**Kick-off: UV-C disinfection tower on wheels**

A hospital group wants a mobile tower that disinfects empty patient rooms with UV-C light. Its staff wheel it in, plug it in, leave, and start it by radio from outside. The handset is a separate project. The group runs the towers itself and repairs them in its own workshops, so time out of service matters more to it than the purchase price. This is a premium product. We expect to build 200 a year.

What it needs:

- 1,140 W of lamps, run from an ordinary 120 V, 15 A hospital socket.
- Light all round, from above mattress height (0.7 m). The tower measures the light that reaches it from every side and ends the run by that.
- Lamps go out if anyone moves nearby. No single electrical fault may defeat this. There is also a stop button on the tower.
- No taller than 1.65 m, so that the person pushing sees over it. On the floor it stays within a 750 mm circle, whichever way its wheels point.
- No more than 40 kg in all. The lamp unit comes off the wheeled base without tools, weighs no more than 20 kg, and works standing by itself.
- A handle between 0.95 and 1.2 m above the floor. Two people can lift the whole tower by it, and the base must not drop off.
- Parked, it stays put on a 10 degree ramp, facing any way.
- It tows a sister tower, which carries an upright 12.7 mm pin to be caught 465 mm above the floor.
- A technician changes a single lamp with hand tools, and reaches the control gear without taking the lamps down.
- Surfaces stand daily wiping with disinfectant, and UV-C wherever it falls on them.

Processes and suppliers are open.

# The design

**A tall thing on a small foot**

I start with weight, because the ramp and the lift both depend on it. My budget is 30 kg. Adding up the pieces gives an estimated 33.6 kg, 17.5 of it in the lamp unit, so I reckon with 330 N. The centre of mass comes out at about 578 mm, also to be tested. On 10 degrees it moves 578 x tan 10 = 102 mm downhill.

Three castors would be simplest. Even if only the wheels, which reach 91 mm past their swivels, had to stay within the 750 mm circle, the swivels could stand no more than 284 mm from the axis. With 40 mm of trail turned inward, the tipping line is then 284/2 - 40 = 102 mm out, which leaves nothing. Four castors at only 226 mm give 226/√2 - 40 = 120 mm, or 11.7 degrees. I take four, with 102 mm wheels.

Each castor locks wheel and swivel with one pedal. A single locked wheel is only a pivot: the 57 N downhill pull turns the tower about it with up to 57 x 0.266 = 15 N m. A diagonal pair can have one wheel uphill, where the shifted weight unloads it. With all four locked, the floor needs a friction of only tan 10 = 0.18.

The castors hang under four milled 6061 arms, 68 x 12.7 mm. A steel cross, 15.88 mm thick, lies on the arms and reaches 149 mm out. If one wheel takes the whole tower with its trail outward, the arm sees 330 x 0.117 = 39 N m at the cross's edge, about 21 MPa. An upright rib on each arm adds reserve there for knocks. The cross weighs 4.4 kg. In aluminium it would save 2.9 kg, but the centre of mass would rise to about 618 mm and the tipping angle drop to 11.0 degrees. I keep the steel.

**Where the lamps and their gear go**

Straight lamps of about 1.1 m would be few and simple. Starting at 0.7 m they would end at 1.8 m, which is too tall. Twelve twin-tube 95 W lamps make exactly 1,140 W and are 535 mm long. They stand in a ring of 118 mm radius, 61 mm apart, which suits their 44 mm wide bases.

Ballasts in the base would lower the weight, but 12 lamps with four cores each would put 48 contacts into the lift-off joint, and the lamp unit couldn't work alone. So six twin ballasts stand in a housing under the lamps, above the mains gear. With the ballasts' loss the tower draws 1,250 W, or 10.4 A.

An open lamp ring would send much of its light into the lamps opposite. I put a polished aluminium tube of 142 mm diameter in the middle, and let it double as an air duct. A 120 mm fan draws air through 30 housing slots (about 20,700 mm²), past the ballasts, and blows it up the tube. It leaves through 48 outlets beside the lamp tips. Their 9,300 mm² match the fan's 8,800 mm² annulus.

**A housing that opens**

A one-piece rolled shell between floor and lamps comes off only when the unit is taken apart. Instead, six extruded segments make the housing. Three are posts that carry the lamp frame. The three between them are doors, 0.3 mm shorter so that they swing in freely. At 200 towers the segments add up to nearly 400 m of section a year, enough for a die. Nearly all the other pieces we make are laser-cut, bent, milled, turned, sawn or welded, and none needs a mould.

**Lifting off, and not dropping off**

The drum is 3.04 mm aluminium, 318 mm across. The lamp unit drops 110 mm into it, until its six rubber feet rest on a welded shelf. An acetal ring of 288 mm bore guides the 286 mm housing. The seat is round and has no key, so the unit goes in facing any way.

When the tower is lifted by its handle, the base has to follow. A latch at one side would let it hang askew, so a sprung bolt hooks a stud on the axis. The bolt overlaps the stud's head by 4 mm. The stud's cone pushes the bolt aside against at most 18 N, which the unit's 170 N easily do. A knob that parks when drawn would free both hands, but left parked it would let the base drop. So the plunger has no rest position, and lifting off takes two people: one holds the knob out while the other lifts. Off the base, the unit stands on its 25 mm feet, and the 22 mm stud clears the table.

The handle is a hoop of 7.94 mm stainless rod at 1,083 mm, in two halves on stays welded to the lamp guard. I size each half for 160 N; at 33.6 kg it is 165 N. Gripped midway between stay arms, 257 mm apart along the rod, a half sees 165 x 257/8/49 = 108 MPa in bending if its ends are held rigidly and twice that if they are free, and the rod's curve adds some twist. Annealed 304 yields at about 205, so the lift has to be tested. Thicker rod would be safer, but it adds weight high up. The hoop must become tube, for 0.3 kg or more, but 16 x 2 mm isn't enough. Under four times the permitted 40 kg, or 196 N a half, it would see 4 x 196 x 257/4/275 = 183 MPa if it were straight with free ends, and its curve makes that 4 x 196/2 x 187 x tan 39.4/275 = 219 MPa. The stays must be thicker too, as their 6.35 mm rod reaches out 38 mm and would see 4 x 196/2 x 38/25, about 600 MPa, before the hoop's twist is added. The guard's uprights, to which they are welded, have to take that moment as well. The sizes of all three have to be worked out.

The guard has 24 uprights of 3.2 mm wire, which shade about 8 % of the circumference. Its halves plug into each other and are screwed to both decks.

For towing, a 6.35 mm stainless tongue with a 13.5 mm eye sits in an HDPE block. Four M6 screws from inside the drum end in aluminium bars within the block, so no plastic thread carries the pull.

**Putting the lamps out**

Mains runs from a side inlet through a 15 A breaker and a filter to two relays in series. Eight motion sensors look out from the crown. In one channel, their contacts feed the first relay's coil through plain hardware. In the other, the crown's controller reads each sensor and opens the second relay. Both rely on the same sensors, so with only four, one that went blind with its contact shut would defeat both. The eight form two sets of four, each spaced 90 degrees apart. With fields of 110 degrees, a set closes its ring 150 x sin 55/sin 10 = 708 mm from the axis, and beyond that two sensors watch every direction. Both coils are also fed through the stop button in the lid. Six UV-C sensors, one to a face, measure the returning light.

The lid is ASA, because metal would screen the radio aerial beneath it. One seven-core cable joins the crown to the control board. It runs through an aluminium conduit inside the reflector, since the air outlets let UV-C in.

**Building and mending it**

The shelf and flange are welded into the drum, which is then coated and fitted with its hitch and catch. Arms and castors follow. The mains gear is wired on the emitter floor before the ballast tray covers it; the ballasts' mains leads already end in plugs and are laid into keyholes in the tray's rim. The posts, the lamp frame with its crown, the doors, the lamps and the guard come last.

To change a lamp, the technician takes off one guard half by its six screws (both halves for the two lamps behind the joints), lifts the lamp 11.3 mm out of its socket and draws it outward. There are 12.4 mm above it. For the control gear, the unit comes off the base and a door's four screws come out. Two of those and the gear's own screws are reached from beneath the floor, so the unit has to be laid down or put on an open stand.

**Check against the brief**

- Lamp power and supply: met, 1,140 W and 10.4 A at 120 V.
- Light above 0.7 m: met, the glass starts at 0.84 m.
- Light measured from every side: six sensors are fitted; ending the run by them is to be tested.
- Start by radio: radio and aerial are fitted; their reach from outside a closed room is to be tested.
- Height: met, 1,460 mm over the stop button.
- Floor circle: met, 665 mm with the longest pedal pointing outward; longer arms will take up all 750 mm, and a safe push needs more.
- Mass: met by estimate, 33.6 kg in all and 17.5 kg for the lamp unit, as drawn; its new hoop, stays, uprights and legs have 2.5 kg between them and must still be added up, as must the base's longer arms and hitch; both to be weighed.
- Lift-off without tools: met, by two people. Working alone: all the electrics are in the lamp unit, but a run is to be tested. Standing alone it is about a metre tall on feet only 127.5 mm from its axis, so it tips easily; it needs fold-out legs, to be worked out within its 20 kg.
- Handle height: met, 1,083 mm. Lifting: not safe with the rod, as it has little in reserve and I expect a lasting bend at four times the weight; to be tested with the tube and thicker stays. That the base stays on isn't shown: bolt, stud and shelf have to be worked out for four times its weight, which is 632 N at the 16.1 kg drawn and more with longer arms, and loaded in the same test.
- 10 degree ramp: not met while a pedal can be out of reach; with all four castors locked it is met by calculation, 11.7 degrees at the worst castor position; floor grip and the castors' locks to be tested.
- Towing: the pin's size and height are met, with the tongue 463 to 469 mm above the floor; longer arms need a longer hitch, and the towing itself is to be tested with it.
- Motion cut-off and single faults: with eight sensors, a blind one leaves another watching the same direction from 0.7 m out; to be tested, and the controllers' programs are still to be written. There is no door switch; as someone could step in behind a curtain or a cupboard, I must ask the hospital group how its doors are to be guarded. The stop button is fitted and cuts the feed to both relay coils.
- Repair: lamp change met; a key's reach to the door screws past the guard is to be tried.
- Disinfectant and UV-C: to be tested. Cost at 200 a year: not costed.

The main weakness is a push. With its wheels blocked, the tower tips at 330 x 0.120/1.083, about 37 N at the hoop. Castors at the edge of the permitted circle, with room for their pedals, would raise that to 46 N, but longer arms catch more feet and beds. For the same reason it must be eased over a 10 mm sill, not rolled at it. A fall onto someone is worse, so the arms must grow that far, which puts the swivels at 375 - 106 = 269 mm, as a pedal reaches 106 mm. The hitch must then reach further out: coupled to a sister of equal build, the castors would stand 2 x 226 - 2 x 269/√2 = 72 mm apart in line, less than a wheel, and the pedals need more still. Even 46 N is less than a fifth of the weight, 66 N, the usual push for a floor-standing machine, so I must also ask for a wider circle. A shove and a sill at walking pace are then to be tested. A pedal that points under the drum can't be reached until its castor is turned. It needs castors with a pedal at each end.

Open, and not yet in the model that follows; all hold up its release:
- hoop, stays and the guard's uprights
- arms and floor circle, pedals and hitch
- legs of the lamp unit

design.py (build123d, millimetres) builds the pieces and their assembly, and ends with product, the parts list, where each made piece names the folder of its shop programs. Its other words: bodies: what moves as one, the first standing still; joins: how the copies of a body hold; joints: a tree, each at 0 in the pose drawn; after: joints that move first; holds_by: the pair that keeps a setting, or hand, or load; stops: copies that meet at the end of a range; rolls: how it runs on the floor; cables: drawn only; order: each copy with the way it comes from, and how far; show: about six seconds of the product at work; comes_out: pulls right out; along: threaded on before the wire is fixed; yearly: how many are made in a year; spec: the ratings, loads, sizes and flows of such a product; drives: what moves each axis. Part 1 of 3:

FILE: design.py
import math

from build123d import *

# One UV-C disinfection tower: a wheeled base, and a twelve-lamp emitter that lifts out of it.
# Angles run about the tower's axis from +x; names that end in _Z are heights above the floor.

# Castors
WHEEL_D, WHEEL_W, HUB_D, AXLE_D, TRAIL = 102, 32, 78, 8, 40
CASTOR_H, CASTOR_PLATE, CASTOR_HOLES, CASTOR_HOLE_D = 133, (92, 60, 2.5), (76, 44), 8.7
SWIVEL_R, FORK_TOP, FORK_GAP, KINGPIN_D = 226, 127, 36, 12
FORK_ROWS = [(37, 40, 12, 46, 5), (42, 40, 25, 50, 6), (51, 40, 31, 52, 7), (68, 33, 42, 55, 9), (88, 22, 62, 57, 14),
             (106, 12, 76, 58, 22), (118, 4, 67, 60, 27), (FORK_TOP, 0, 60, 60, 29)]  # height, middle, length, width, corner
FLUTES, FLUTE_D, FLUTE_DEPTH = [((-4, 112), (25, 99), (35, 89)), ((11, 115), (32, 106), (42, 94))], 6, 1  # two arcs on each side of a fork
HEADINGS = (-103, -110, -113, -118)  # the way each wheel trails
# Every castor is a total-lock one: its pedal presses a shoe on the tread, and lifts a pawl into a toothed ring on the kingpin
PEDAL_PIVOT, PEDAL_TIP, PEDAL_W, PEDAL_SWING = (42, 111.5), (104, 98), 44, 12  # the second castor's pedal trails
LEAD_PIVOT, LEAD_TREAD, LEAD_TREAD_Z, LEAD_REACH, LEAD_SHOE = (-14, 103), (46, 26, 5), 106, 78, 150  # the other three lead
LOCK_R, LOCK_Z, PAWL_X, PAWL_ROOM, LEVER_W = 18, FORK_TOP - 13, (13, 17), 34, 12

# Outriggers
ARMS = (0, 90, 180, 270)
ARM_T, ARM_W, ARM_ROOT, PAD_R, PAD_D, ARM_EDGE = 12.7, 68, 88, 244, 86, 2
RIB_T, RIB_H, RIB_ROOT, RIB_TIP, RIB_CORNER, RIB_EDGE = 12.7, 77, 128, 209, 14, 1.5
RIB_SCREW_R, ARM_SCREWS = (140, 170), [(120, -22), (120, 22)]
CROSS_T, CROSS_R, CROSS_BLEND = 15.88, 149, 30
ARM_TOP = CASTOR_H + ARM_T

# Drum
DRUM_R, DRUM_T, DRUM_Z, DRUM_TOP, SEAM = 159, 3.04, 114, 541.5, 112.5
SLOT_PLAY = 0.6  # round each outrigger where it passes through the drum
FLANGE_BORE, DRIVER_D, WELD_GAP = 184, 14, 0.2
ARCH_H, ARCH_R = 52, 85
DRUM_BREAK = 0.4  # both edges of the foot and the arch
WRAP_T, WRAP_Z, WRAP_TOP, WRAP_GLUE = 0.5, 245, 480, 0.05
RIM_R, RIM_BORE, RIM_TOP, RIM_T, RIM_LIP, RIM_EDGE = 163, 290, 549, 12.7, 7, 3
RIM_BREAK = 0.5  # the edges under the rim
DRUM_BORE = 2 * (DRUM_R - DRUM_T)
RIM_Z = RIM_TOP - RIM_T
FLANGE_Z = ARM_TOP + CROSS_T

# Hitch. Towers are sold in pairs: this one has the notch and the tongue, its mate a wedge with an upright pin
HITCH = 225
HITCH_Z, HITCH_H, HITCH_W, HORN_R, NOTCH_R, NOTCH_W, HORN_CORNER = 446, 44.45, 180, 238, 205, 80, 8
COVER_T, COVER_SCREWS = 1.52, [(x, y) for x in (152, 212) for y in (-77, 77)]
TONGUE_T, TONGUE_W, TONGUE_EYE_R, TONGUE_EYE_D, TONGUE_UP = 6.35, 48, 226, 13.5, 16.5
TANG_W, TANG_L, TANG_SCREWS, TANG_GRIP = 40, 23, [(193, -10), (193, 10)], 10
NUT_BARS, NUT_BAR_R, NUT_BAR_D, NUT_BAR_L, NUT_BAR_UP, HITCH_ROWS = (-18, 18), 176, 15.875, 41, 3, (11, 36)
HITCH_SCREWS = [(a, z) for a in NUT_BARS for z in HITCH_ROWS]

# Emitter seat: round, so that the emitter drops in facing any way
SEAT_D, LINER_BORE, LINER_T, SHELF_T, SHELF_WINDOW = 311, 288, 15, 4.76, (60, 70)
SPACERS, SEAT_SCREW_R, SPACER_D, SPACER_L = (45, 135, 225, 315), 150.2, 11.112, 82.5
LINER_LEAD_IN, RIM_LEAD_IN, TAPER = 1.5, 2.5, 14  # widths of the lead-ins, and their angle from upright
SHELF_TOP = RIM_Z - LINER_T - SPACER_L
SHELF_Z = SHELF_TOP - SHELF_T

# Catch: a sprung bolt hooks over a stud in the middle of the emitter's floor, so that the base hangs level. Its x runs out to the knob
CATCH, CATCH_STROKE, CATCH_PLAY, SLIDE_PLAY, RAMP = 90, 8, 0.8, 0.3, 30
STUD_NECK, STUD_HEAD_D, STUD_LAND, STUD_CONE = (12, 12.5), 24, 1.5, 8
BOLT_T, BOLT_H, BOLT_BAR, BOLT_POST, NOSE_X, NOSE_H, NOSE_RAMP = 9.53, 14, (-14, 109), (16, 30), 8, 8, 3.5
GUIDE_W, GUIDE_H, GUIDE_X, GUIDE_SCREWS = 28.575, 19.05, (-20, 152), [(x, y) for x in (-12, 90) for y in (-9.5, 9.5)]
PLUNGER_THREAD, PLUNGER_IN, PLUNGER_COLLAR, PLUNGER_HOLE_D, PLUNGER_PIN_D, PLUNGER_TIP = 10, 14, (14, 9), 16, 6, 8
SWIVEL_D, SWIVEL_L, SPIGOT, SPIGOT_PLAY, SPIGOT_NECK, SPIGOT_SCREW = 7.938, 13, (6.4, 9), 0.3, (3, 4), 4.5
PIN_SHOULDER, SWIVEL_SCREW_X = BOLT_BAR[1] + SWIVEL_L, BOLT_BAR[1] - SPIGOT_SCREW
RISE = 1 / math.tan(math.radians(RAMP))
STUD_L = STUD_NECK[1] + STUD_LAND + STUD_CONE
CATCH_Z = SHELF_Z - SLIDE_PLAY - BOLT_H / 2

# Housing
BODY_R, WALL_R, WALL_T, HOUSING_L = 143, 139, 2.4, 331
FACES = (30, 90, 150, 210, 270, 330)  # middles of the housing segments and of the sensor pods
SEAMS = (0, 60, 120, 180, 240, 300)
DOORS, POSTS, DOOR_GAP = FACES[::2], FACES[1::2], 0.3  # three segments carry the lamp frame; the doors between them are a little shorter
DOOR_L = HOUSING_L - DOOR_GAP
FLUTE_RIBS = [(0, 13), (-9.3, 3), (9.3, 3), (-19.5, 3), (19.5, 3)]  # angle, width of the crest
BEAD_R, CREST_R = 11, BODY_R - 0.2
PORTS = {5: (136, 0, 4.6), 4: (134.6, 27, 3.6)}  # a segment's screw ports by thread: radius, angle, radius of the boss
VENT_W, VENT_Y, VENT_Z, VENT_TOP = 3.175, (-40, -30, -14, 14, 30, 40), 565, 783
INLET, INLET_Z, INLET_D, INLET_FLANGE, INLET_HOLES, INLET_SEAT = 105, 675, 22, 32, 24, 138.4
INLET_WALL, INLET_SPOT_D = 2, 7  # spot faces inside, for the inlet's nuts
BREAKER_Z, BREAKER_D = 712, 10
INLET_FACE, WALL_EARTH, WALL_EARTH_UP = 90, 75.5, 70  # the segment with the inlet has an earth screw of its own
FEET, FOOT_H, FOOT_D, FOOT_TIP_D, FOOT_WEB, FOOT_R = [a + 8 for a in SEAMS], 25, 30, 20, 3.5, 127.5  # their tapered flanks lead the emitter into its seat
FLOOR_T, FLOOR_R = 4.76, CREST_R  # flush with the ribs, so that no ledge hooks under the liner
LEGS, LEG_R = (45, 165, 225, 345), 116  # the pillars under the ballast tray, each between two ballasts
FLOOR_Z = SHELF_TOP + FOOT_H
FLOOR_TOP = FLOOR_Z + FLOOR_T

# Mains and control gear, screwed to the emitter floor from beneath: middle, body, pitch of the two screws along y
FILTER = ((0, 92), (44, 60, 30), 74)  # turned a quarter
SUPPLY = ((-78, 15), (51, 78, 28), 90)
RELAY_A, RELAY_B = ((-28, 15), (34, 50, 30), 62), ((28, 15), (34, 50, 30), 62)
MONITOR = ((60, 15), (22, 30, 26), 42)
TERMINALS = ((92, 15), (24, 64, 18), 76)
POLES, WAYS, WAY_PITCH = ("L", "N", "earth"), 8, 8  # its ways: the feed, six ballasts and the earth bar
EAR_T, TAG_H, EARTH_AT, BOND_AT, LUG_T, LUG_L, WASHER_T = 6, 3, [(-56, 98), (60, 98)], (76, -10), 1, 16, 0.5
BOARD_T, STANDOFF_H = 1.6, 8
CONTROL_AT, CONTROL_SIZE, CONTROL_PITCH, CONTROL_PROP = (0, -62), (120, 66), (110, 56), (0, 15)
CONTROL_PLUGS = {"supply": (-42, 26), "relay A": (-28, 26), "relay B": (28, 26), "monitor": (44, 26), "fan": (36, -17), "crown": (36, -26)}

# Ballasts
PILLAR_D, PILLAR_L, SHEET_T, BEND_R = 9.525, 54, 2.28, 3
TRAY_R, TRAY_BORE, MAINS_HOLE_R, MAINS_HOLE_D = 126, 100, 100, 36
LEAD_HOLE, LEAD_HOLE_D, LEAD_THROAT, BOND_HOLE = (115, 17), 14, 6, (116, 36)  # keyholes in the tray's rim, into which the block's leads are laid
LINK_HOLE, LINK_HOLE_D = (108, 285), 24  # radius and angle of the way for the lamp frame's leads
EARTH_BAR, EARTH_BAR_AT, EARTH_BAR_PITCH, BOND_OUTLETS = (12, 28, 10), (100, 45), 40, (0, 9, -9)  # on the tray, behind a door
CARRIERS, CARRIER_R, CARRIER_H, CARRIER_WING = (45, 165, 285), 80, 236, 33
TAB_W, TAB_L, TAB_SCREW, CARRIER_WINDOW = 44, 24, 16, (34, 170, 8)
BALLAST, BALLAST_FLANGE, BALLAST_SCREWS = (34, 58, 196), 1, (18, 228)
PLUG_IN, PLUG_GRIP, BOND_PLUG = 6, 0.04, (6, 6, 14)
HEADER, LAMP_PLUG = (11, 19, PLUG_IN), (8, 16, 12)  # a ballast's four-pole outlets, and the plugs in them
FEED_PLUG, FEED_UP, FEED_OUT, FEED_PITCH = (8, 13, 14), 55, 9, 2.4  # the angled mains plug in its outer face
BALLASTS = [a + turn for a in CARRIERS for turn in (-30, 30)]
BALLAST_MIDDLE = sum(BALLAST_SCREWS) / 2
TRAY_Z = FLOOR_TOP + PILLAR_L
TRAY_TOP = TRAY_Z + SHEET_T

# Lamp deck, fan and reflector
DECK_T = 17.5
DECK_WEB, DECK_POCKET_R, DECK_BOSS_R, SEAM_BOSS_R, DECK_COUNTERBORE = 4.5, 135, 7, 5.5, 5.5
FAN_W, FAN_H, FAN_HOLES, FAN_BORE, GRILLE_T, GRILLE_BAR = 120, 25, 105, 114, 0.6, 1.6  # 120 mm fan
COLUMN_R, COLUMN_T, COLUMN_SEAT, COLUMN_GROOVE = 71, 0.76, 2.5, 12
OUTLET, OUTLET_DROPS, OUTLETS = (5, 40), (35, 85), [7.5 + 15 * k for k in range(24)]  # the reflector's air outlets, below its top
ROD_R, ROD_AF = 82, 9.525
WIREWAY, WIREWAY_D, CONDUIT_D, CONDUIT_WALL, BUSH_BORE = (0, -64.6), 7, 9.525, 0.9, 5.4  # the crown link's way from deck to deck
DECK_Z = FLOOR_TOP + HOUSING_L
DECK_TOP = DECK_Z + DECK_T
SOCKET_Z = DECK_TOP - DECK_WEB

# Lamps: 95 W twin tube with a 2G11 base
LAMPS, LAMP_R = [15 + 30 * k for k in range(12)], 118
LAMP_L, TUBE_D, TUBE_PITCH, LAMP_BASE = 535, 17.5, 20, (24, 44, 25)
PIN_D, PIN_L, PIN_Y = 2.4, 6.8, (-16.5, -5.5, 5.5, 16.5)  # 2G11
SOCKET, SOCKET_SCREWS, SOCKET_FOOT = (25, 46, 13), [(-20, -10), (-20, 10)], 4
CLIP_Z, CLIP_T, CLIP_H, CLIP_SCREW, CLIP_RING = 1221, 0.4, 10, -20, (73, 105)

# Crown
TOP_Z, TOP_T = 1360, 25.4
TOP_WEB, TOP_POCKET_R, PILLAR_R, TOP_BOSS = 4, 137, 125, (128, 11)
CROWN_R, BAND_R, BAND_T, BAND_H = 148.5, 138, 1.52, 48
POD_W, POD_H, POD_CHAMFER = 98, 44, 5
POD_SCREWS, POD_SCREW_UP = (-9, 9), 35
CROWN_GAP, CROWN_SCREW_R, CROWN_GRIP = 0.3, 143.25, 14  # band and pods are screwed up against the lid, clear of the top deck
WINDOW_UP, BEZEL_D, BEZEL_T, BEZEL_SEAT, WINDOW_D = 19, 31.5, 3, 147.3, 18
BEZEL_THREAD, BEZEL_SHANK, BEZEL_RELIEF, WINDOW_DEPTH, SENSOR_THREAD, SENSOR_TAIL_R = 20, 9, (17.6, 2.5), 2, 12, 120
DOMES, DOME_TURN, DOME_UP, DOME_D = (45, 135, 225, 315, 15, 105, 195, 285), 15, 25, 17  # two sets of four, so that two sensors watch every direction
SOUND_SLOT, SOUND_UPS, SOUNDER = (26, 2.5), (16, 24), 180
SOUNDER_BODY, SOUNDER_BACK, SOUND_PLUG = (30, 16), 131, (-27, 12)
LID_T, LID_EDGE, BOSS_H, BOSS_W, BOSS_L, BOSS_ROUND = 15, 1.5, 9.5, 43, 26, 6
LID_RUN = 19  # the edge is chamfered this many degrees each side of a seam
SENSOR_BOARD_R, SENSOR_HOLES, SENSOR_HOLE_R, PLUG_R, LINK_PLUG = 58, (0, 120, 240), 50, 48, (0, -34)
STOP_D, STOP_HOLE_D, STOP_FLANGE, STOP_BACK = 22, 22.5, (30, 2), 30  # the stop button in the middle of the lid
STOP_HEAD_D, STOP_H, STOP_TRAVEL, STOP_PLUG = 40, 15, 4, (20, 22)
AERIAL, AERIAL_AT, RADIO_SOCKET = (40, 15, 0.3), (-70, 0), (-37, 4.5)
TOP_TOP = TOP_Z + TOP_T
CROWN_Z = TOP_TOP + CROWN_GAP
LID_Z = CROWN_Z + POD_H
LID_TOP, LID_CEILING = LID_Z + LID_T, TOP_TOP + PILLAR_L
LOWER_ROD_L, UPPER_ROD_L = CLIP_Z - DECK_TOP, TOP_Z - CLIP_Z - SHEET_T

# Guard, in two halves that plug into each other
HALVES, UPRIGHTS = (15, 195), [7.5 + 15 * k for k in range(-6, 6)]
WIRE_D, UPRIGHT_Z, UPRIGHT_L = 3.175, 803, 582
RING_D, RING_ZS, RING_ARC, RING_LEAD_IN = 4.76, (819, 951, 1084, 1214, 1371.5), 178.5, 1
EYES, EYE_R, EYE_LEG, EYE_ZS, EYE_SCREW_ZS = (-75, -15, 45), 5, 16, (809.5, 1385.5), (809.5, 1380.5)  # 0.9 of play each side of a screw
SLEEVE_D, SLEEVE_WALL, SLEEVE_L = 7.938, 1.2, 26
SLEEVE_BORE, SLEEVE_FLARE = SLEEVE_D - 2 * SLEEVE_WALL, 7.1  # the other half's ring bears in it
HOOP_D, HOOP_R, HOOP_Z, HOOP_ARC = 7.938, 187, 1083, 166
STAY_D, STAYS, STAY_ARC, STAY_BEND, STAY_GAP = 6.35, (-41.25, 41.25), 74.3, 7.5, 0.1  # each stay is welded along the second ring, and to its fellow
SET_DOWN = 0.04
EYE_X = BODY_R + WIRE_D / 2
UPRIGHT_R = math.hypot(EYE_X, EYE_R)
RING_R = UPRIGHT_R + (WIRE_D + RING_D) / 2 - SET_DOWN
STAY_R = UPRIGHT_R + (WIRE_D + STAY_D) / 2 - SET_DOWN
STAY_Z = RING_ZS[1] + math.sqrt(((RING_D + STAY_D) / 2 + STAY_GAP) ** 2 - (STAY_R - RING_R) ** 2)
STAY_H = HOOP_Z - (HOOP_D + STAY_D) / 2 + SET_DOWN - STAY_Z
STAY_REACH = HOOP_R + HOOP_D / 2 - STAY_R

# Cord
CORD_D, PLUG_L, WALL_PLUG_D, WALL_PLUG_AT = 10, 58, 36, (-930, 270)
BOOT_D, BOOT_R, BOOT_ARC = 13, 70, 40  # the sleeve that eases the cord's bend behind the connector

# Screws
PITCH = {3: 0.5, 4: 0.7, 5: 0.8, 6: 1}
CLEAR = {3: 3.4, 4: 4.5, 5: 5.5, 6: 6.6}
TAP_DEPTH = {"castor": 9, "rib": 13, "rim": 9.2, "guide": 9, "swivel": 9.5, "stud": 13, "cover": 10, "port": 12.5, "pillar": 12.5, "rod": 14, "eye": 9.2, "pod": 7.5}
COUNTERBORE = {3: 6.5, 4: 8, 5: 10, 6: 11}
CLINCH = {3: (4.2, 6.3, 1.5), 4: (5.4, 7.9, 2), 6: (8.7, 11, 4)}  # self-clinching nuts: hole, across, height
ARM_COUNTERBORE = 6.5

UP, DOWN = (Align.CENTER, Align.CENTER, Align.MIN), (Align.CENTER, Align.CENTER, Align.MAX)
FROM_X = (Align.MIN, Align.CENTER)
FLIP = Rot(180, 0, 0)


def polar(r, angle):
    return r * math.cos(math.radians(angle)), r * math.sin(math.radians(angle))


def grid(x, y):
    return [(i * x / 2, j * y / 2) for i in (-1, 1) for j in (-1, 1)]


def spoke(r, angle, z=0):
    """On a radius, with x outward."""
    return Rot(0, 0, angle) * Pos(r, 0, z)


def ring_of(angles, r, z):
    return [spoke(r, a, z) for a in angles]


def outward(r, angle, z=0):
    """On a radius, with z outward."""
    return spoke(r, angle, z) * Rot(0, 90, 0)


def inward(r, angle, z=0):
    return spoke(r, angle, z) * Rot(0, -90, 0)


def chord(r, width):
    """How far from the axis a flat of that width lies inside a circle."""
    return math.sqrt(r * r - width * width / 4)


def bore(d, depth):
    Cylinder(d / 2, depth, align=DOWN, mode=Mode.SUBTRACT)


def tap_hole(size, depth):
    """A blind thread, drilled two pitches deeper."""
    bore(size, depth)
    bore(size - PITCH[size], depth + 2 * PITCH[size])


def tapped_ends(length):
    return [FLIP, Pos(0, 0, length)]


def turned(*outline):
    """A body of revolution about z from (radius, height) corners."""
    with BuildPart() as body:
        with BuildSketch(Plane.XZ):
            Polygon(*outline, align=None)
        revolve(axis=Axis.Z)
    return body.part


def flare(d, width):
    """A lead-in at the mouth of a round seat."""
    Cone(d / 2, d / 2 + width, width / math.tan(math.radians(TAPER)), align=DOWN, mode=Mode.SUBTRACT)


def window(angle, half, z0, z1):
    """A cut through a rolled wall: its sides point at the axis."""
    with BuildPart() as cut:
        with BuildSketch(Plane.XZ.rotated((0, 0, angle - half))):
            Polygon((100, z0), (200, z0), (200, z1), (100, z1), align=None)
        revolve(axis=Axis.Z, revolution_arc=2 * half)
    return cut.part


def half_angle(width, r):
    return math.degrees(math.asin(width / 2 / r))


def inside_corners(sketch, r):
    """The corners of a sketch that lie on the circle r."""
    return [v for v in sketch.vertices() if abs(math.hypot(v.X, v.Y) - r) < 1e-4]


def wire(path, d):
    with BuildPart() as rod:
        with BuildSketch(Plane(path @ 0, z_dir=path % 0)):
            Circle(d / 2)
        sweep(path=path)
    return rod.part


# ---------------------------------------------------------------- base

CASTOR_SCREWS = [(SWIVEL_R + x, y) for x, y in grid(*CASTOR_HOLES)]
ARM_HOLES = [*ARM_SCREWS, *[(x, 0) for x in RIB_SCREW_R]]
# Each outrigger passes through a T in the drum: half angle, from, to
DRUM_SLOTS = [(half_angle(ARM_W + 2 * SLOT_PLAY, DRUM_BORE / 2), CASTOR_H - SLOT_PLAY - DRUM_Z, ARM_TOP + SLOT_PLAY - DRUM_Z),
              (half_angle(RIB_T + 2 * SLOT_PLAY, DRUM_BORE / 2), CASTOR_H - DRUM_Z, ARM_TOP + RIB_H + SLOT_PLAY - DRUM_Z)]
WRAP_R = DRUM_R + WRAP_GLUE + WRAP_T
WRAP_NOTCH = half_angle(HITCH_W + 2, DRUM_R), HITCH_Z - 1 - WRAP_Z


def arm_outline():
    with BuildSketch() as outline:
        with Locations((ARM_ROOT, 0)):
            Rectangle(PAD_R - ARM_ROOT, ARM_W, align=FROM_X)
        with Locations((PAD_R, 0)):
            Circle(PAD_D / 2)
        fillet([v for v in outline.vertices() if abs(abs(v.Y) - ARM_W / 2) < 1e-4], 8)
    return outline.sketch


def make_arm():
    with BuildPart() as arm:
        extrude(arm_outline(), ARM_T)
        fillet(arm.edges().group_by(Axis.Z)[-1], ARM_EDGE)
        with Locations(*[Pos(x, y, 0) * FLIP for x, y in ARM_HOLES]):
            bore(CLEAR[6], ARM_T)
            bore(COUNTERBORE[6], ARM_COUNTERBORE)
        with Locations(*[Pos(x, y, 0) * FLIP for x, y in CASTOR_SCREWS]):
            tap_hole(6, TAP_DEPTH["castor"])
    return arm.part


def rib_outline():
    with BuildSketch() as outline:
        with Locations((RIB_ROOT, 0)):
            Rectangle(RIB_TIP - RIB_ROOT, RIB_H, align=Align.MIN)
        fillet(outline.vertices().group_by(Axis.X)[-1].sort_by(Axis.Y)[-1], RIB_CORNER)
    return outline.sketch


def make_rib():
    with BuildPart() as rib:
        extrude(rib_outline(), RIB_T / 2, both=True)
        sides = rib.edges().group_by(Axis.Z)
        fillet([e for e in sides[0] + sides[-1] if e.center().X > RIB_ROOT + 1 and e.center().Y > 1], RIB_EDGE)
        with Locations(*[Pos(x, 0, 0) * Rot(90, 0, 0) for x in RIB_SCREW_R]):
            tap_hole(6, TAP_DEPTH["rib"])
    return rib.part


CROSS_SCREWS = [tuple((spoke(0, a) * Pos(*p)).position)[:2] for a in ARMS for p in ARM_SCREWS]


def rib_slots():
    with BuildSketch() as slots:
        with Locations(*[spoke(RIB_ROOT - SLOT_PLAY, a) for a in ARMS]):
            Rectangle(DRUM_R - RIB_ROOT, RIB_T + 2 * SLOT_PLAY, align=FROM_X)
    return slots.sketch


def cross_outline():
    with BuildSketch() as outline:
        for angle in ARMS[:2]:
            RectangleRounded(2 * CROSS_R, ARM_W, 5, rotation=angle)
        fillet(inside_corners(outline, math.hypot(ARM_W, ARM_W) / 2), CROSS_BLEND)
        add(rib_slots(), mode=Mode.SUBTRACT)
    return outline.sketch


def make_cross():  # lies on the four outriggers and ties them together; of thick steel, it keeps the tower's weight low
    with BuildPart() as cross:
        extrude(cross_outline(), CROSS_T)
        with Locations(*CROSS_SCREWS):
            Hole(CLEAR[6] / 2)
    return cross.part


def flange_outline():
    with BuildSketch() as outline:
        Circle(DRUM_BORE / 2 - WELD_GAP)
        Circle(FLANGE_BORE / 2, mode=Mode.SUBTRACT)
        with Locations((-ARM_W / 2, -ARM_W / 2)):  # leaves the arch free
            Rectangle(DRUM_R, DRUM_R, align=Align.MAX, mode=Mode.SUBTRACT)
        with Locations(*[spoke(SEAT_SCREW_R + DRIVER_D / 2, a) for a in SPACERS]):  # passes the seat screws and their driver
            SlotCenterToCenter(DRIVER_D, DRIVER_D, mode=Mode.SUBTRACT)
        add(rib_slots(), mode=Mode.SUBTRACT)
    return outline.sketch


def make_drum_flange():  # stitch-welded into the drum from below; it lies on the cross, whose screws end in its clinch nuts
    with BuildPart() as flange:
        extrude(flange_outline(), DRUM_T)
        with Locations(*CROSS_SCREWS):
            Hole(CLINCH[6][0] / 2)
    return flange.part


def arch():
    """The opening under the hitch: an arc in the flat blank, carried round the drum."""
    middle, reach = DRUM_R - DRUM_T / 2, math.degrees(math.acos(1 - (ARCH_H + 5) / ARCH_R))
    flat = [polar(ARCH_R, 90 + reach * k / 12) for k in range(-12, 13)]
    with BuildPart() as cut:
        for x in (120, 170):
            with BuildSketch(Plane.YZ.rotated((0, 0, HITCH)).offset(x)):
                with BuildLine():
                    curve = Spline(*[(x * math.tan(s / middle), z + ARCH_H - ARCH_R) for s, z in flat])
                    Line(curve @ 1, curve @ 0)
                make_face()
        loft(ruled=True)
    return cut.part


def make_drum():
    with BuildPart() as drum:
        with BuildSketch():
            Circle(DRUM_R)
            Circle(DRUM_BORE / 2, mode=Mode.SUBTRACT)
        extrude(amount=DRUM_TOP - DRUM_Z)
        add(arch(), mode=Mode.SUBTRACT)
        chamfer([e for e in drum.edges() if e.center().Z < ARCH_H + 1 and e.length > 2 * DRUM_T], DRUM_BREAK)
        for angle in ARMS:
            for slot in DRUM_SLOTS:
                add(window(angle, *slot), mode=Mode.SUBTRACT)
        with Locations(*[outward(DRUM_R, HITCH + a, HITCH_Z + z - DRUM_Z) for a, z in HITCH_SCREWS]):
            bore(CLEAR[6], 2 * DRUM_T)
        with Locations(outward(DRUM_R, CATCH, CATCH_Z - DRUM_Z)):
            bore(PLUNGER_HOLE_D, 2 * DRUM_T)  # for the catch
    return drum.part


def make_wrap():  # the pale sleeve round the drum
    with BuildPart() as wrap:
        with BuildSketch():
            Circle(WRAP_R)
            Circle(WRAP_R - WRAP_T, mode=Mode.SUBTRACT)
        extrude(amount=WRAP_TOP - WRAP_Z)
        add(window(HITCH, *WRAP_NOTCH, WRAP_TOP), mode=Mode.SUBTRACT)
        with Locations(outward(WRAP_R, CATCH, CATCH_Z - WRAP_Z)):
            bore(PLUNGER_HOLE_D, 2 * DRUM_T)  # for the catch
    return wrap.part


def make_rim():
    with BuildPart() as rim:
        Cylinder(SEAT_D / 2, RIM_T, align=UP)
        with Locations((0, 0, RIM_T)):
            Cylinder(RIM_R, RIM_LIP, align=DOWN)
        fillet(rim.edges().group_by(Axis.Z)[-1], RIM_EDGE)
        with Locations((0, 0, RIM_T)):
            bore(RIM_BORE, RIM_T)
            flare(RIM_BORE, RIM_LEAD_IN)
        foot, lip = rim.faces().filter_by(Plane.XY).sort_by(Axis.Z)[:2]
        chamfer(foot.edges() + lip.outer_wire().edges(), RIM_BREAK)
        with Locations(*[spoke(SEAT_SCREW_R, a) * FLIP for a in SPACERS]):
            tap_hole(5, TAP_DEPTH["rim"])
    return rim.part


def make_liner():  # guides the emitter in and out
    with BuildPart() as liner:
        Cylinder(SEAT_D / 2, LINER_T, align=UP)
        Hole(LINER_BORE / 2)
        with Locations(FLIP, Pos(0, 0, LINER_T)):
            flare(LINER_BORE, LINER_LEAD_IN)
        with Locations(*[polar(SEAT_SCREW_R, a) for a in SPACERS]):
            Hole(CLEAR[5] / 2)
    return liner.part


def make_spacer():  # four of them guide the emitter's floor down to the shelf
    with BuildPart() as spacer:
        Cylinder(SPACER_D / 2, SPACER_L, align=UP)
        Hole(CLEAR[5] / 2)
    return spacer.part


SHELF_GUIDE_SCREWS = [tuple((spoke(0, CATCH) * Pos(*p)).position)[:2] for p in GUIDE_SCREWS]


def shelf_outline():
    start, end = NOSE_X - 0.5, BOLT_POST[1] + CATCH_STROKE + 0.5
    with BuildSketch() as outline:
        Circle(DRUM_BORE / 2 - WELD_GAP)
        with Locations(*[polar(SHELF_WINDOW[1], a) for a in SPACERS]):
            Circle(SHELF_WINDOW[0] / 2, mode=Mode.SUBTRACT)
        with Locations(spoke(start, CATCH)):
            Rectangle(end - start, BOLT_T + 1, align=FROM_X, mode=Mode.SUBTRACT)
        with Locations(spoke(SWIVEL_SCREW_X + CATCH_STROKE / 2, CATCH)):  # the head of the swivel's screw runs here
            SlotCenterToCenter(CATCH_STROKE, 8, mode=Mode.SUBTRACT)
    return outline.sketch


def make_shelf():  # stitch-welded into the drum from below; the emitter's feet stand on it
    with BuildPart() as shelf:
        extrude(shelf_outline(), SHELF_T)
        with Locations(*[polar(SEAT_SCREW_R, a) for a in SPACERS]):
            Hole(CLEAR[5] / 2)
        with Locations(*SHELF_GUIDE_SCREWS):
            Hole(CLEAR[4] / 2)
    return shelf.part


def make_catch_stud():
    (neck_d, neck), head = STUD_NECK, STUD_HEAD_D / 2
    with BuildPart() as stud:
        add(turned((0, 0), (neck_d / 2, 0), (neck_d / 2, -neck), (head, -neck), (head, -neck - STUD_LAND), (head - STUD_CONE / RISE, -STUD_L), (0, -STUD_L)))
        tap_hole(6, TAP_DEPTH["stud"])
    return stud.part


NOSE_UNDER = FLOOR_Z - STUD_NECK[1] + CATCH_PLAY - CATCH_Z


def bolt_outline():
    """A bar on the plunger's axis, a post through the shelf, and a nose whose ramp the stud pushes aside."""
    (tail, end), (front, back), half, top = BOLT_BAR, BOLT_POST, BOLT_H / 2, NOSE_UNDER + NOSE_H
    with BuildSketch() as outline:
        Polygon((tail, -half), (end, -half), (end, half), (back, half), (back, top), (NOSE_X + NOSE_RAMP, top), (NOSE_X, top - NOSE_RAMP * RISE),
                (NOSE_X, NOSE_UNDER), (front, NOSE_UNDER), (front, half), (tail, half), align=None)
    return outline.sketch


BOLT_BORE = SPIGOT[0] + 2 * SPIGOT_PLAY, SPIGOT[1] + 1
bolt_end, bolt_screw = outward(BOLT_BAR[1], 0, BOLT_T / 2), Pos(SWIVEL_SCREW_X, BOLT_H / 2, BOLT_T / 2) * Rot(-90, 0, 0)


def make_catch_bolt():  # greased
    with BuildPart() as bolt:
        extrude(bolt_outline(), BOLT_T)
        with Locations(bolt_end):
            bore(*BOLT_BORE)
        with Locations(bolt_screw):
            bore(3, BOLT_H / 2)  # M3
    return bolt.part


def make_catch_swivel():  # on the plunger's tip; it turns in the bolt, whose screw reaches into its neck, so that turning the knob can't unscrew it
    (spigot_d, spigot), (neck_d, neck) = SPIGOT, SPIGOT_NECK
    with BuildPart() as swivel:
        add(turned((0, -spigot), (spigot_d / 2 - 0.5, -spigot), (spigot_d / 2, 0.5 - spigot), (spigot_d / 2, 0), (SWIVEL_D / 2, 0), (SWIVEL_D / 2, SWIVEL_L), (0, SWIVEL_L)))
        with BuildSketch(Plane.XY.offset(-SPIGOT_SCREW)):
            Circle(SWIVEL_D / 2)
            Circle(neck_d / 2, mode=Mode.SUBTRACT)
        extrude(amount=neck / 2, both=True, mode=Mode.SUBTRACT)
        with Locations((0, 0, SWIVEL_L)):
            tap_hole(5, TAP_DEPTH["swivel"])
    return swivel.part


CHANNEL_W, CHANNEL_H, CHANNEL_END = BOLT_T + 2 * SLIDE_PLAY, BOLT_H + 2 * SLIDE_PLAY, PIN_SHOULDER + CATCH_STROKE + 0.5


def make_catch_guide():  # a channel that the shelf closes
    start, end = GUIDE_X
    with BuildPart() as guide:
        with Locations((start, 0, 0)):
            Box(end - start, GUIDE_W, GUIDE_H, align=(Align.MIN, Align.CENTER, Align.MAX))
        with BuildSketch():
            SlotCenterPoint(((start + CHANNEL_END) / 2, 0), (CHANNEL_END, 0), CHANNEL_W)
        extrude(amount=-CHANNEL_H, mode=Mode.SUBTRACT)
        with Locations(*GUIDE_SCREWS):
            tap_hole(4, TAP_DEPTH["guide"])
        with Locations(outward(end, 0, CATCH_Z - SHELF_Z)):
            bore(PLUNGER_THREAD, end - CHANNEL_END)  # M10 x 1
    return guide.part


def hitch_outline():
    flank = NOTCH_W / 2 + HORN_R - NOTCH_R
    side = [(120, HITCH_W / 2), (HORN_R, HITCH_W / 2), (HORN_R, flank), (NOTCH_R, NOTCH_W / 2)]
    with BuildSketch() as outline:
        Polygon(*[(x, -y) for x, y in side], *side[::-1], align=None)
        fillet([v for v in outline.vertices() if v.X > DRUM_R], HORN_CORNER)
        Circle(DRUM_R, mode=Mode.SUBTRACT)
    return outline.sketch


TANG_SLOT = TANG_W + TONGUE_T + 1.5, TONGUE_T + 0.4, TANG_L + 1
NUT_BAR_HOLE_D, HITCH_HOLE = math.ceil(NUT_BAR_D), 29


def make_hitch_block():
    with BuildPart() as block:
        extrude(hitch_outline(), HITCH_H)
        with BuildSketch(Plane.YZ.offset(NOTCH_R)):
            with Locations((0, TONGUE_UP + TANG_SLOT[1] / 2)):
                SlotOverall(*TANG_SLOT[:2])
        extrude(amount=-TANG_SLOT[2], mode=Mode.SUBTRACT)
        with Locations(*[Pos(x, y, 0) * FLIP for x, y in TANG_SCREWS]):
            bore(CLEAR[5], TONGUE_UP + 1)
            bore(COUNTERBORE[5], TONGUE_UP - TANG_GRIP)
        with Locations(*[(x, y, HITCH_H) for x, y in COVER_SCREWS]):
            tap_hole(3, TAP_DEPTH["cover"])
        with Locations(*ring_of(NUT_BARS, NUT_BAR_R, HITCH_H)):
            bore(NUT_BAR_HOLE_D, HITCH_H - NUT_BAR_UP)
        with Locations(*[inward(DRUM_R - 1, a, z) for a, z in HITCH_SCREWS]):
            bore(CLEAR[6], HITCH_HOLE + 1)
    return block.part


def make_nut_bar():  # stands in the hitch block under the cover, and gives two of its screws a metal thread
    with BuildPart() as bar:
        Cylinder(NUT_BAR_D / 2, NUT_BAR_L, align=UP)
        with Locations(*[outward(NUT_BAR_D / 2, 0, z - NUT_BAR_UP) for z in HITCH_ROWS]):
            bore(6, NUT_BAR_D)
    return bar.part


def cover_outline():
    with BuildSketch() as outline:
        add(hitch_outline())
        with Locations(*COVER_SCREWS):
            Circle(CLEAR[3] / 2, mode=Mode.SUBTRACT)
    return outline.sketch


def make_hitch_cover():
    with BuildPart() as cover:
        extrude(cover_outline(), COVER_T)
    return cover.part


def tongue_outline():
    with BuildSketch() as outline:
        with Locations((TONGUE_EYE_R, 0)):
            Circle(TONGUE_W / 2)
        with Locations((NOTCH_R, 0)):
            Rectangle(TONGUE_EYE_R - NOTCH_R, TONGUE_W, align=FROM_X)
            Rectangle(TANG_L, TANG_W, align=(Align.MAX, Align.CENTER))
        chamfer(outline.vertices().group_by(Axis.X)[0], 2)
        with Locations((TONGUE_EYE_R, 0)):
            Circle(TONGUE_EYE_D / 2, mode=Mode.SUBTRACT)  # for the mate's 1/2 inch pin
    return outline.sketch


def make_tongue():
    with BuildPart() as tongue:
        extrude(tongue_outline(), TONGUE_T)
        with Locations(*TANG_SCREWS):
            Hole(5 / 2)
    return tongue.part


# ---------------------------------------------------------------- emitter housing

def gear_screws(gear):
    (x, y), _, pitch = gear
    return [(x + s * pitch / 2, y) if gear is FILTER else (x, y + s * pitch / 2) for s in (-1, 1)]


GEAR_SCREWS = [p for gear in (FILTER, SUPPLY, RELAY_A, RELAY_B, MONITOR, TERMINALS) for p in gear_screws(gear)]
CONTROL_HOLES = [*grid(*CONTROL_PITCH), CONTROL_PROP]
CONTROL_SCREWS = [(CONTROL_AT[0] + x, CONTROL_AT[1] + y) for x, y in CONTROL_HOLES]
FOOT_SCREWS = [polar(FOOT_R, a) for a in FEET]
PORT_SCREWS = {size: [polar(r, a + turn) for a in FACES] for size, (r, turn, _) in PORTS.items()}
TAB_SCREWS = [polar(CARRIER_R - TAB_SCREW, a) for a in BALLASTS]


FLOOR_HOLES = [(CLEAR[6], [(0, 0)]), (CLEAR[5], PORT_SCREWS[5]), (CLEAR[4], [*PORT_SCREWS[4], *GEAR_SCREWS, *[polar(LEG_R, a) for a in LEGS]])]


def floor_outline():
    with BuildSketch() as outline:
        Circle(FLOOR_R)
        for d, points in FLOOR_HOLES:
            with Locations(*points):
                Circle(d / 2, mode=Mode.SUBTRACT)
    return outline.sketch


def make_floor():
    with BuildPart() as floor:
        extrude(floor_outline(), FLOOR_T)
        with Locations(*EARTH_AT, *FOOT_SCREWS):
            Hole(4 / 2)
        with Locations(*CONTROL_SCREWS):
            Hole(CLEAR[3] / 2)
    return floor.part


def segment_section():
    """A sixth of the housing: ribs outside, and at one edge a bead that laps over the next segment. Screw ports behind the middle rib and in the bead set its place.
    With its four screws out, a door swings out by the bead, and gear, board, fuse, fan and plugs come out through the opening."""
    inner, bead = WALL_R - WALL_T, spoke(BODY_R - BEAD_R, 30)
    with BuildSketch() as hollow:
        with Locations(bead):
            Circle(BEAD_R - WALL_T)
        Circle(inner)
        with Locations(spoke(0, 30) * Pos(0, 2)):
            Rectangle(BODY_R, 20, align=Align.MIN, mode=Mode.SUBTRACT)
    with BuildSketch() as lap:
        Circle(WALL_R + 0.4)
        with Locations(spoke(0, 30) * Pos(0, 4)):
            Rectangle(BODY_R, 20, align=Align.MIN, mode=Mode.INTERSECT)
    with BuildSketch() as cap:
        with Locations(bead):
            Circle(BEAD_R)
        with Locations(spoke(inner, 30) * Pos(0, 7)):
            Rectangle(20, 20, align=(Align.MIN, Align.MAX), mode=Mode.INTERSECT)
    with BuildSketch() as section:
        Circle(WALL_R)
        Polygon((0, 0), polar(2 * BODY_R, -28), polar(2 * BODY_R, 28), align=None, mode=Mode.INTERSECT)
        add(cap.sketch)
        for angle, crest in FLUTE_RIBS:
            with Locations(spoke(0, angle)):
                Polygon((WALL_R - 1, -crest / 2 - 1.2), (CREST_R, -crest / 2), (CREST_R, crest / 2), (WALL_R - 1, crest / 2 + 1.2), align=None)
        add(hollow.sketch, mode=Mode.SUBTRACT)
        add(lap.sketch, mode=Mode.SUBTRACT)
        for size, (r, angle, boss) in PORTS.items():
            with Locations(spoke(r, angle)):
                Circle(boss)
                Circle((size - PITCH[size]) / 2, mode=Mode.SUBTRACT)
                Polygon((0, 0), polar(8, 150), polar(8, 210), align=None, mode=Mode.SUBTRACT)
    return section.sketch


def port_ends(length):
    return [(spoke(r, angle) * end, size) for size, (r, angle, _) in PORTS.items() for end in tapped_ends(length)]


def segment(length):
    """Both ends are faced."""
    with BuildPart() as stave:
        extrude(segment_section(), length)
        for end, size in port_ends(length):
            with Locations(end):
                bore(size, TAP_DEPTH["port"])
    return stave.part


def vented_segment(length):
    with BuildPart() as vented:
        add(segment(length))
        with BuildSketch(Plane.YZ.offset(BODY_R)):
            with Locations(*[(y, (VENT_Z + VENT_TOP) / 2 - FLOOR_TOP) for y in VENT_Y]):
                SlotOverall(VENT_TOP - VENT_Z, VENT_W, rotation=90)
        extrude(amount=-20, mode=Mode.SUBTRACT)
    return vented.part


def make_vent_segment():
    return vented_segment(HOUSING_L)


def make_door_segment():  # swings in freely under the deck's chamfer; its screws then bow the floor up by the gap, so that both ends bear
    return vented_segment(DOOR_L)

def make_inlet_segment():
    with BuildPart() as plain:
        add(segment(HOUSING_L))
        seat = outward(INLET_SEAT, INLET - INLET_FACE, INLET_Z - FLOOR_TOP)
        with BuildSketch(seat):
            RectangleRounded(INLET_FLANGE + 2, INLET_FLANGE + 2, 5)
        extrude(amount=10, mode=Mode.SUBTRACT)
        with Locations(seat):
            bore(INLET_D + 0.5, 6)
            with Locations(*grid(INLET_HOLES, INLET_HOLES)):
                bore(CLEAR[3], 6)
            with Locations(*spots(grid(INLET_HOLES, INLET_HOLES), -INLET_WALL)):
                bore(INLET_SPOT_D, 2)
        with Locations(outward(WALL_R, INLET - INLET_FACE, BREAKER_Z - FLOOR_TOP)):
            bore(BREAKER_D + 0.2, 6)
        with Locations(outward(WALL_R, WALL_EARTH - INLET_FACE, WALL_EARTH_UP)):
            bore(CLEAR[4], 6)
    return plain.part


def make_pillar():
    with BuildPart() as pillar:
        Cylinder(PILLAR_D / 2, PILLAR_L, align=UP)
        chamfer(pillar.edges().filter_by(GeomType.CIRCLE), 0.5)
        with Locations(*tapped_ends(PILLAR_L)):
            tap_hole(4, TAP_DEPTH["pillar"])
    return pillar.part


KEYHOLES = [spoke(0, a) * Pos(*LEAD_HOLE) for a in BALLASTS] + [spoke(*BOND_HOLE)]
BAR_EARS = [(0, -EARTH_BAR_PITCH / 2), (0, EARTH_BAR_PITCH / 2)]
BAR_SCREWS = [tuple((spoke(*EARTH_BAR_AT) * Pos(*p)).position)[:2] for p in BAR_EARS]


def tray_outline():
    with BuildSketch() as outline:
        Circle(TRAY_R)
        Circle(TRAY_BORE / 2, mode=Mode.SUBTRACT)
        with Locations(*TAB_SCREWS, *BAR_SCREWS, *[polar(LEG_R, a) for a in LEGS]):
            Circle(CLEAR[4] / 2, mode=Mode.SUBTRACT)
        for d, at in ((LINK_HOLE_D, polar(*LINK_HOLE)), (MAINS_HOLE_D, polar(MAINS_HOLE_R, INLET))):
            with Locations(at):
                Circle(d / 2, mode=Mode.SUBTRACT)
        with Locations(*KEYHOLES):
            Circle(LEAD_HOLE_D / 2, mode=Mode.SUBTRACT)
            Rectangle(LEAD_HOLE_D, LEAD_THROAT, align=FROM_X, mode=Mode.SUBTRACT)
    return outline.sketch


def make_tray():  # carries the ballasts above the control gear
    with BuildPart() as tray:
        extrude(tray_outline(), SHEET_T)
    return tray.part


CARRIER_HEM = BEND_R + SHEET_T + 1  # the wings' lower edge clears the bends of the tabs


def make_carrier():  # two wings at 120 degrees, each with a ballast and a foot tab
    def corner(r):
        return [Pos(*polar(r, -30)) * Pos(*polar(CARRIER_WING, -120)), Pos(r / math.cos(math.radians(30)), 0), Pos(*polar(r, 30)) * Pos(*polar(CARRIER_WING, 120))]

    with BuildPart() as carrier:
        with BuildSketch(Plane.XY.offset(CARRIER_HEM)) as vee:
            Polygon(*[p.position for p in corner(CARRIER_R) + corner(CARRIER_R - SHEET_T)[::-1]], align=None)
            inner, outer = vee.vertices().sort_by(Axis.X)[-2:]
            fillet(outer, BEND_R + SHEET_T)
            fillet(vee.vertices().sort_by_distance((inner.X, 0, 0))[0], BEND_R)
        extrude(amount=CARRIER_H - CARRIER_HEM)
        for angle in (-30, 30):
            with BuildSketch(Plane.XZ.rotated((0, 0, angle))) as tab:
                toe, back = CARRIER_R - TAB_L, CARRIER_R - SHEET_T
                Polygon((toe, 0), (CARRIER_R, 0), (CARRIER_R, CARRIER_HEM), (back, CARRIER_HEM), (back, SHEET_T), (toe, SHEET_T), align=None)
                fillet(tab.vertices().sort_by_distance((CARRIER_R, 0, 0))[0], BEND_R + SHEET_T)
                fillet(tab.vertices().sort_by_distance((back, SHEET_T, 0))[0], BEND_R)
            extrude(amount=TAB_W / 2, both=True)
            with Locations(spoke(CARRIER_R - TAB_SCREW, angle, SHEET_T), *[outward(CARRIER_R, angle, z) for z in BALLAST_SCREWS]):
                bore(CLINCH[4][0], SHEET_T)
            with BuildSketch(outward(CARRIER_R, angle, BALLAST_MIDDLE)):  # lets the air at the ballast's back
                RectangleRounded(*CARRIER_WINDOW, rotation=90)
            extrude(amount=-SHEET_T, mode=Mode.SUBTRACT)
    return carrier.part


# ---------------------------------------------------------------- lamp section

HOLDER_SCREWS = [tuple((spoke(LAMP_R, a) * Pos(*p)).position)[:2] for a in LAMPS for p in SOCKET_SCREWS]
LAMP_WINDOW = LAMP_BASE[0] + 1, LAMP_BASE[1] + 1, 7
COLUMN_SEAT_D = 2 * COLUMN_R + 0.8


def scalloped(r, bosses, blend):
    """A round pocket that leaves bosses on its rim."""
    with BuildSketch() as pocket:
        with Locations(Rot(0, 0, 15)):
            Circle(r)
        add(bosses, mode=Mode.SUBTRACT)
        fillet([v for v in inside_corners(pocket, r) if abs(math.degrees(math.atan2(v.Y, v.X)) - 15) > 0.01], blend)
    return pocket.sketch


def deck_pocket():
    r, angle, _ = PORTS[4]
    with BuildSketch() as bosses:
        with Locations(*PORT_SCREWS[5]):
            Circle(DECK_BOSS_R)
        with Locations(*[spoke(r, a + (angle - FACES[0]) / 2) for a in SEAMS]):  # each takes a housing screw and a guard screw
            SlotCenterToCenter(r * math.radians(FACES[0] - angle), 2 * SEAM_BOSS_R, rotation=90)
    return scalloped(DECK_POCKET_R, bosses.sketch, 5)


def top_pocket():
    with BuildSketch() as bosses:
        with Locations(*[polar(TOP_BOSS[0], a) for a in SEAMS]):
            Circle(TOP_BOSS[1])
    return scalloped(TOP_POCKET_R, bosses.sketch, 7)


def make_lamp_deck():
    with BuildPart() as deck:
        Cylinder(BODY_R, DECK_T, align=UP)
        chamfer(deck.edges().filter_by(GeomType.CIRCLE), 0.5)
        extrude(deck_pocket(), DECK_T - DECK_WEB, mode=Mode.SUBTRACT)
        with BuildSketch():
            with Locations(*[spoke(LAMP_R, a) for a in LAMPS]):
                RectangleRounded(*LAMP_WINDOW)
            Circle(FAN_BORE / 2)
            for d, spots in ((WIREWAY_D, [WIREWAY]), (3, HOLDER_SCREWS), (4, grid(FAN_HOLES, FAN_HOLES) + [BOND_AT]), (CLEAR[4], PORT_SCREWS[4]),
                             (CLEAR[5], [polar(ROD_R, a) for a in ARMS] + PORT_SCREWS[5])):
                with Locations(*spots):
                    Circle(d / 2)
        extrude(amount=DECK_T, mode=Mode.SUBTRACT)
        with Locations((0, 0, DECK_T)):
            bore(COLUMN_SEAT_D, COLUMN_SEAT)
        for size, points in PORT_SCREWS.items():
            with Locations(*[(x, y, DECK_T) for x, y in points]):
                bore(COUNTERBORE[size], DECK_COUNTERBORE)
        with Locations(*[outward(BODY_R, a, EYE_SCREW_ZS[0] - DECK_Z) for a in SEAMS]):
            tap_hole(5, TAP_DEPTH["eye"])
    return deck.part


COLUMN_L = TOP_Z - DECK_TOP + 2 * COLUMN_SEAT - 0.9  # the rods alone set the height of the crown


def make_reflector():  # also the air duct from the fan to the lamp tips
    with BuildPart() as column:
        with BuildSketch():
            Circle(COLUMN_R)
            Circle(COLUMN_R - COLUMN_T, mode=Mode.SUBTRACT)
        extrude(amount=COLUMN_L)
        with BuildSketch(*[outward(COLUMN_R, a, COLUMN_L - drop) for a in OUTLETS for drop in OUTLET_DROPS]):
            SlotOverall(*OUTLET[::-1])
        extrude(amount=-3, mode=Mode.SUBTRACT)
    return column.part


def make_conduit():  # keeps the light from the reflector's outlets off the crown link, which is threaded before its upper plug is fitted
    with BuildPart() as conduit:
        Cylinder(CONDUIT_D / 2, COLUMN_L, align=UP)
        Hole(CONDUIT_D / 2 - CONDUIT_WALL)
    return conduit.part


def hex_rod(length):
    with BuildPart() as rod:
        with BuildSketch():
            RegularPolygon(ROD_AF / 2, 6, major_radius=False)
        extrude(amount=length)
        with Locations(*tapped_ends(length)):
            tap_hole(5, TAP_DEPTH["rod"])
    return rod.part


def make_lower_rod():
    return hex_rod(LOWER_ROD_L)


def make_upper_rod():
    return hex_rod(UPPER_ROD_L)


CLIP_SCREWS = [polar(LAMP_R + CLIP_SCREW, a) for a in LAMPS]


def clip_ring_outline():
    with BuildSketch() as outline:
        Circle(CLIP_RING[1])
        Circle(CLIP_RING[0], mode=Mode.SUBTRACT)
        with Locations(*[polar(ROD_R, a) for a in ARMS]):
            Circle(CLEAR[5] / 2, mode=Mode.SUBTRACT)
    return outline.sketch


def make_clip_ring():
    with BuildPart() as ring:
        extrude(clip_ring_outline(), SHEET_T)
        with Locations(*CLIP_SCREWS):
            Hole(CLINCH[3][0] / 2)
    return ring.part


# ---------------------------------------------------------------- crown

SENSOR_SCREWS = [polar(SENSOR_HOLE_R, a) for a in SENSOR_HOLES]
SENSOR_HOLE_D = SENSOR_THREAD + 2
LID_POCKET_D, LID_POCKET = 2 * BAND_R + 0.6, LID_CEILING - LID_Z


def make_top_deck():
    with BuildPart() as deck:
        Cylinder(BODY_R, TOP_T, align=UP)
        chamfer(deck.edges().filter_by(GeomType.CIRCLE), 0.5)
        extrude(Pos(0, 0, TOP_WEB) * top_pocket(), TOP_T, mode=Mode.SUBTRACT)
        with BuildSketch():
            for d, spots in ((WIREWAY_D, [WIREWAY]), (3, SENSOR_SCREWS), (CLEAR[4], [polar(PILLAR_R, a) for a in SEAMS]), (CLEAR[5], [polar(ROD_R, a) for a in ARMS])):
                with Locations(*spots):
                    Circle(d / 2)
        extrude(amount=TOP_T, mode=Mode.SUBTRACT)
        with BuildSketch():
            Circle(COLUMN_SEAT_D / 2)
            Circle(COLUMN_SEAT_D / 2 - COLUMN_GROOVE, mode=Mode.SUBTRACT)
        extrude(amount=COLUMN_SEAT, mode=Mode.SUBTRACT)
        with Locations(*[outward(BODY_R, a, EYE_SCREW_ZS[1] - TOP_Z) for a in SEAMS]):
            tap_hole(5, TAP_DEPTH["eye"])
    return deck.part


BAND_HOLES = ([(SENSOR_HOLE_D, a, WINDOW_UP) for a in FACES] + [(SENSOR_HOLE_D, a, DOME_UP) for a in DOMES]
              + [(CLEAR[3], a + turn, POD_SCREW_UP) for a in FACES for turn in POD_SCREWS])


def make_crown_band():
    with BuildPart() as band:
        with BuildSketch():
            Circle(BAND_R)
            Circle(BAND_R - BAND_T, mode=Mode.SUBTRACT)
        extrude(amount=BAND_H)
        for d, angle, z in BAND_HOLES:
            with Locations(outward(BAND_R, angle, z)):
                bore(d, 4)
        with BuildSketch(*[outward(BAND_R, SOUNDER, z) for z in SOUND_UPS]):
            SlotOverall(*SOUND_SLOT, rotation=90)
        extrude(amount=-4, mode=Mode.SUBTRACT)
    return band.part


def pod_section():
    with BuildSketch() as section:
        Circle(CROWN_R)
        Circle(BAND_R, mode=Mode.SUBTRACT)
        Rectangle(CROWN_R, POD_W, align=FROM_X, mode=Mode.INTERSECT)
    return section.sketch


def pod(*domes):
    """A bright sensor face; domes are the angles of its motion sensors."""
    with BuildPart() as face:
        extrude(pod_section(), POD_H)
        add(turned((CROWN_R - POD_CHAMFER - 1, -1), (CROWN_R + 1, -1), (CROWN_R + 1, POD_CHAMFER + 1)), mode=Mode.SUBTRACT)
        with Locations(outward(BEZEL_SEAT + 5, 0, WINDOW_UP)):
            bore(BEZEL_D + 0.5, 5)
            bore(BEZEL_THREAD, 20)  # M20 x 1.5
        with Locations(*[inward(BAND_R - 0.1, a, POD_SCREW_UP) for a in POD_SCREWS], Pos(CROWN_SCREW_R, 0, POD_H)):
            tap_hole(3, TAP_DEPTH["pod"])
        with Locations(*[outward(CROWN_R, dome, DOME_UP) for dome in domes]):
            bore(SENSOR_THREAD, 15)  # M12 x 1
    return face.part


def make_double_pod():
    return pod(-DOME_TURN, DOME_TURN)


def make_left_pod():
    return pod(-DOME_TURN)


def make_right_pod():
    return pod(DOME_TURN)


def make_bezel():
    head, thread, (relief_d, relief) = BEZEL_D / 2, BEZEL_THREAD / 2, BEZEL_RELIEF
    with BuildPart() as bezel:
        add(turned((0, -BEZEL_SHANK), (thread - 1, -BEZEL_SHANK), (thread, 1 - BEZEL_SHANK), (thread, -relief), (relief_d / 2, -relief),
                   (relief_d / 2, 0), (head, 0), (head, BEZEL_T - 1), (head - 1, BEZEL_T), (0, BEZEL_T)))
        with Locations((0, 0, BEZEL_T)):
            bore(WINDOW_D, WINDOW_DEPTH)
            bore(SENSOR_THREAD, BEZEL_T + BEZEL_SHANK)  # M12 x 1
    return bezel.part


def boss_outline():
    """One of the lid's six lugs, running out over its edge."""
    with BuildSketch() as outline:
        with Locations((CROWN_R - BOSS_L, 0)):
            RectangleRounded(2 * BOSS_L, BOSS_W, BOSS_ROUND + 2, align=FROM_X)
    return outline.sketch


LID_CUTTER = CROWN_R + 1, LID_T - LID_EDGE - 1  # radius and height of the chamfer's apex


def make_lid():
    with BuildPart() as lug:
        extrude(Pos(0, 0, LID_T) * boss_outline(), BOSS_H)
        fillet(lug.edges().group_by(Axis.Z)[-1], BOSS_ROUND)
    tip, z = LID_CUTTER
    with BuildPart() as bevel:
        with BuildSketch(Plane.XZ.rotated((0, 0, -LID_RUN))):
            Polygon((tip, z), (tip, z + 4), (tip - 4, z + 4), align=None)
        revolve(axis=Axis.Z, revolution_arc=2 * LID_RUN)
    with BuildPart() as lid:
        Cylinder(CROWN_R + 5, LID_T, align=UP)
        with Locations(*[spoke(0, a) for a in FACES]):
            add(lug.part)
        Cylinder(CROWN_R, LID_T + BOSS_H, align=UP, rotation=(0, 0, FACES[0]), mode=Mode.INTERSECT)
        with Locations(*[spoke(0, a) for a in SEAMS]):
            add(bevel.part, mode=Mode.SUBTRACT)
        with Locations(*[spoke(tip, a + end, z - 0.02) for a in SEAMS for end in (-LID_RUN, LID_RUN)]):
            Cone(0, 4, 4, align=UP, mode=Mode.SUBTRACT)  # the chamfer runs out short of each lug
        with Locations(FLIP):
            bore(LID_POCKET_D, LID_POCKET)
        with Locations(*[spoke(PILLAR_R, a, LID_T) for a in SEAMS]):
            bore(CLEAR[4], LID_T)
        with Locations(*ring_of(FACES, CROWN_SCREW_R, LID_T + BOSS_H)):
            bore(CLEAR[3], LID_T + BOSS_H)
            bore(COUNTERBORE[3], LID_T + BOSS_H - CROWN_GRIP)
        Hole(STOP_HOLE_D / 2)
    return lid.part


def make_control_board():
    with BuildPart() as board:
        with BuildSketch():
            Rectangle(*CONTROL_SIZE)
            with Locations(*CONTROL_HOLES):
                Circle(3.2 / 2, mode=Mode.SUBTRACT)
        extrude(amount=BOARD_T)
    return board.part


def make_sensor_board():
    with BuildPart() as board:
        with BuildSketch():
            Circle(SENSOR_BOARD_R)
            with Locations(*SENSOR_SCREWS):
                Circle(3.2 / 2, mode=Mode.SUBTRACT)
        extrude(amount=BOARD_T)
    return board.part


# ---------------------------------------------------------------- guard

def make_upright():
    with BuildPart() as upright:
        Cylinder(WIRE_D / 2, UPRIGHT_L, align=UP)
        chamfer(upright.edges().filter_by(GeomType.CIRCLE), 0.5)
    return upright.part


def bow(r, arc, d):
    with BuildLine() as path:
        CenterArc((0, 0), r, -arc / 2, arc)
    return wire(path.wire(), d)


def make_ring():
    with BuildPart() as ring:
        add(bow(RING_R, RING_ARC, RING_D))
        chamfer([face.edge() for face in ring.faces().filter_by(GeomType.PLANE)], RING_LEAD_IN)
    return ring.part


def make_hoop():
    return bow(HOOP_R, HOOP_ARC, HOOP_D)


def make_eye():
    with BuildLine(Plane.YZ) as path:
        Line((-EYE_R, -EYE_LEG), (-EYE_R, 0))
        ThreePointArc((-EYE_R, 0), (0, EYE_R), (EYE_R, 0))
        Line((EYE_R, 0), (EYE_R, -EYE_LEG))
    return wire(path.wire(), WIRE_D)


def make_sleeve():
    with BuildPart() as sleeve:
        Cylinder(SLEEVE_D / 2, SLEEVE_L)
        with Locations(Pos(0, 0, -SLEEVE_L / 2) * FLIP):
            CounterSinkHole(SLEEVE_BORE / 2, SLEEVE_FLARE / 2, SLEEVE_L, 90)
    return sleeve.part
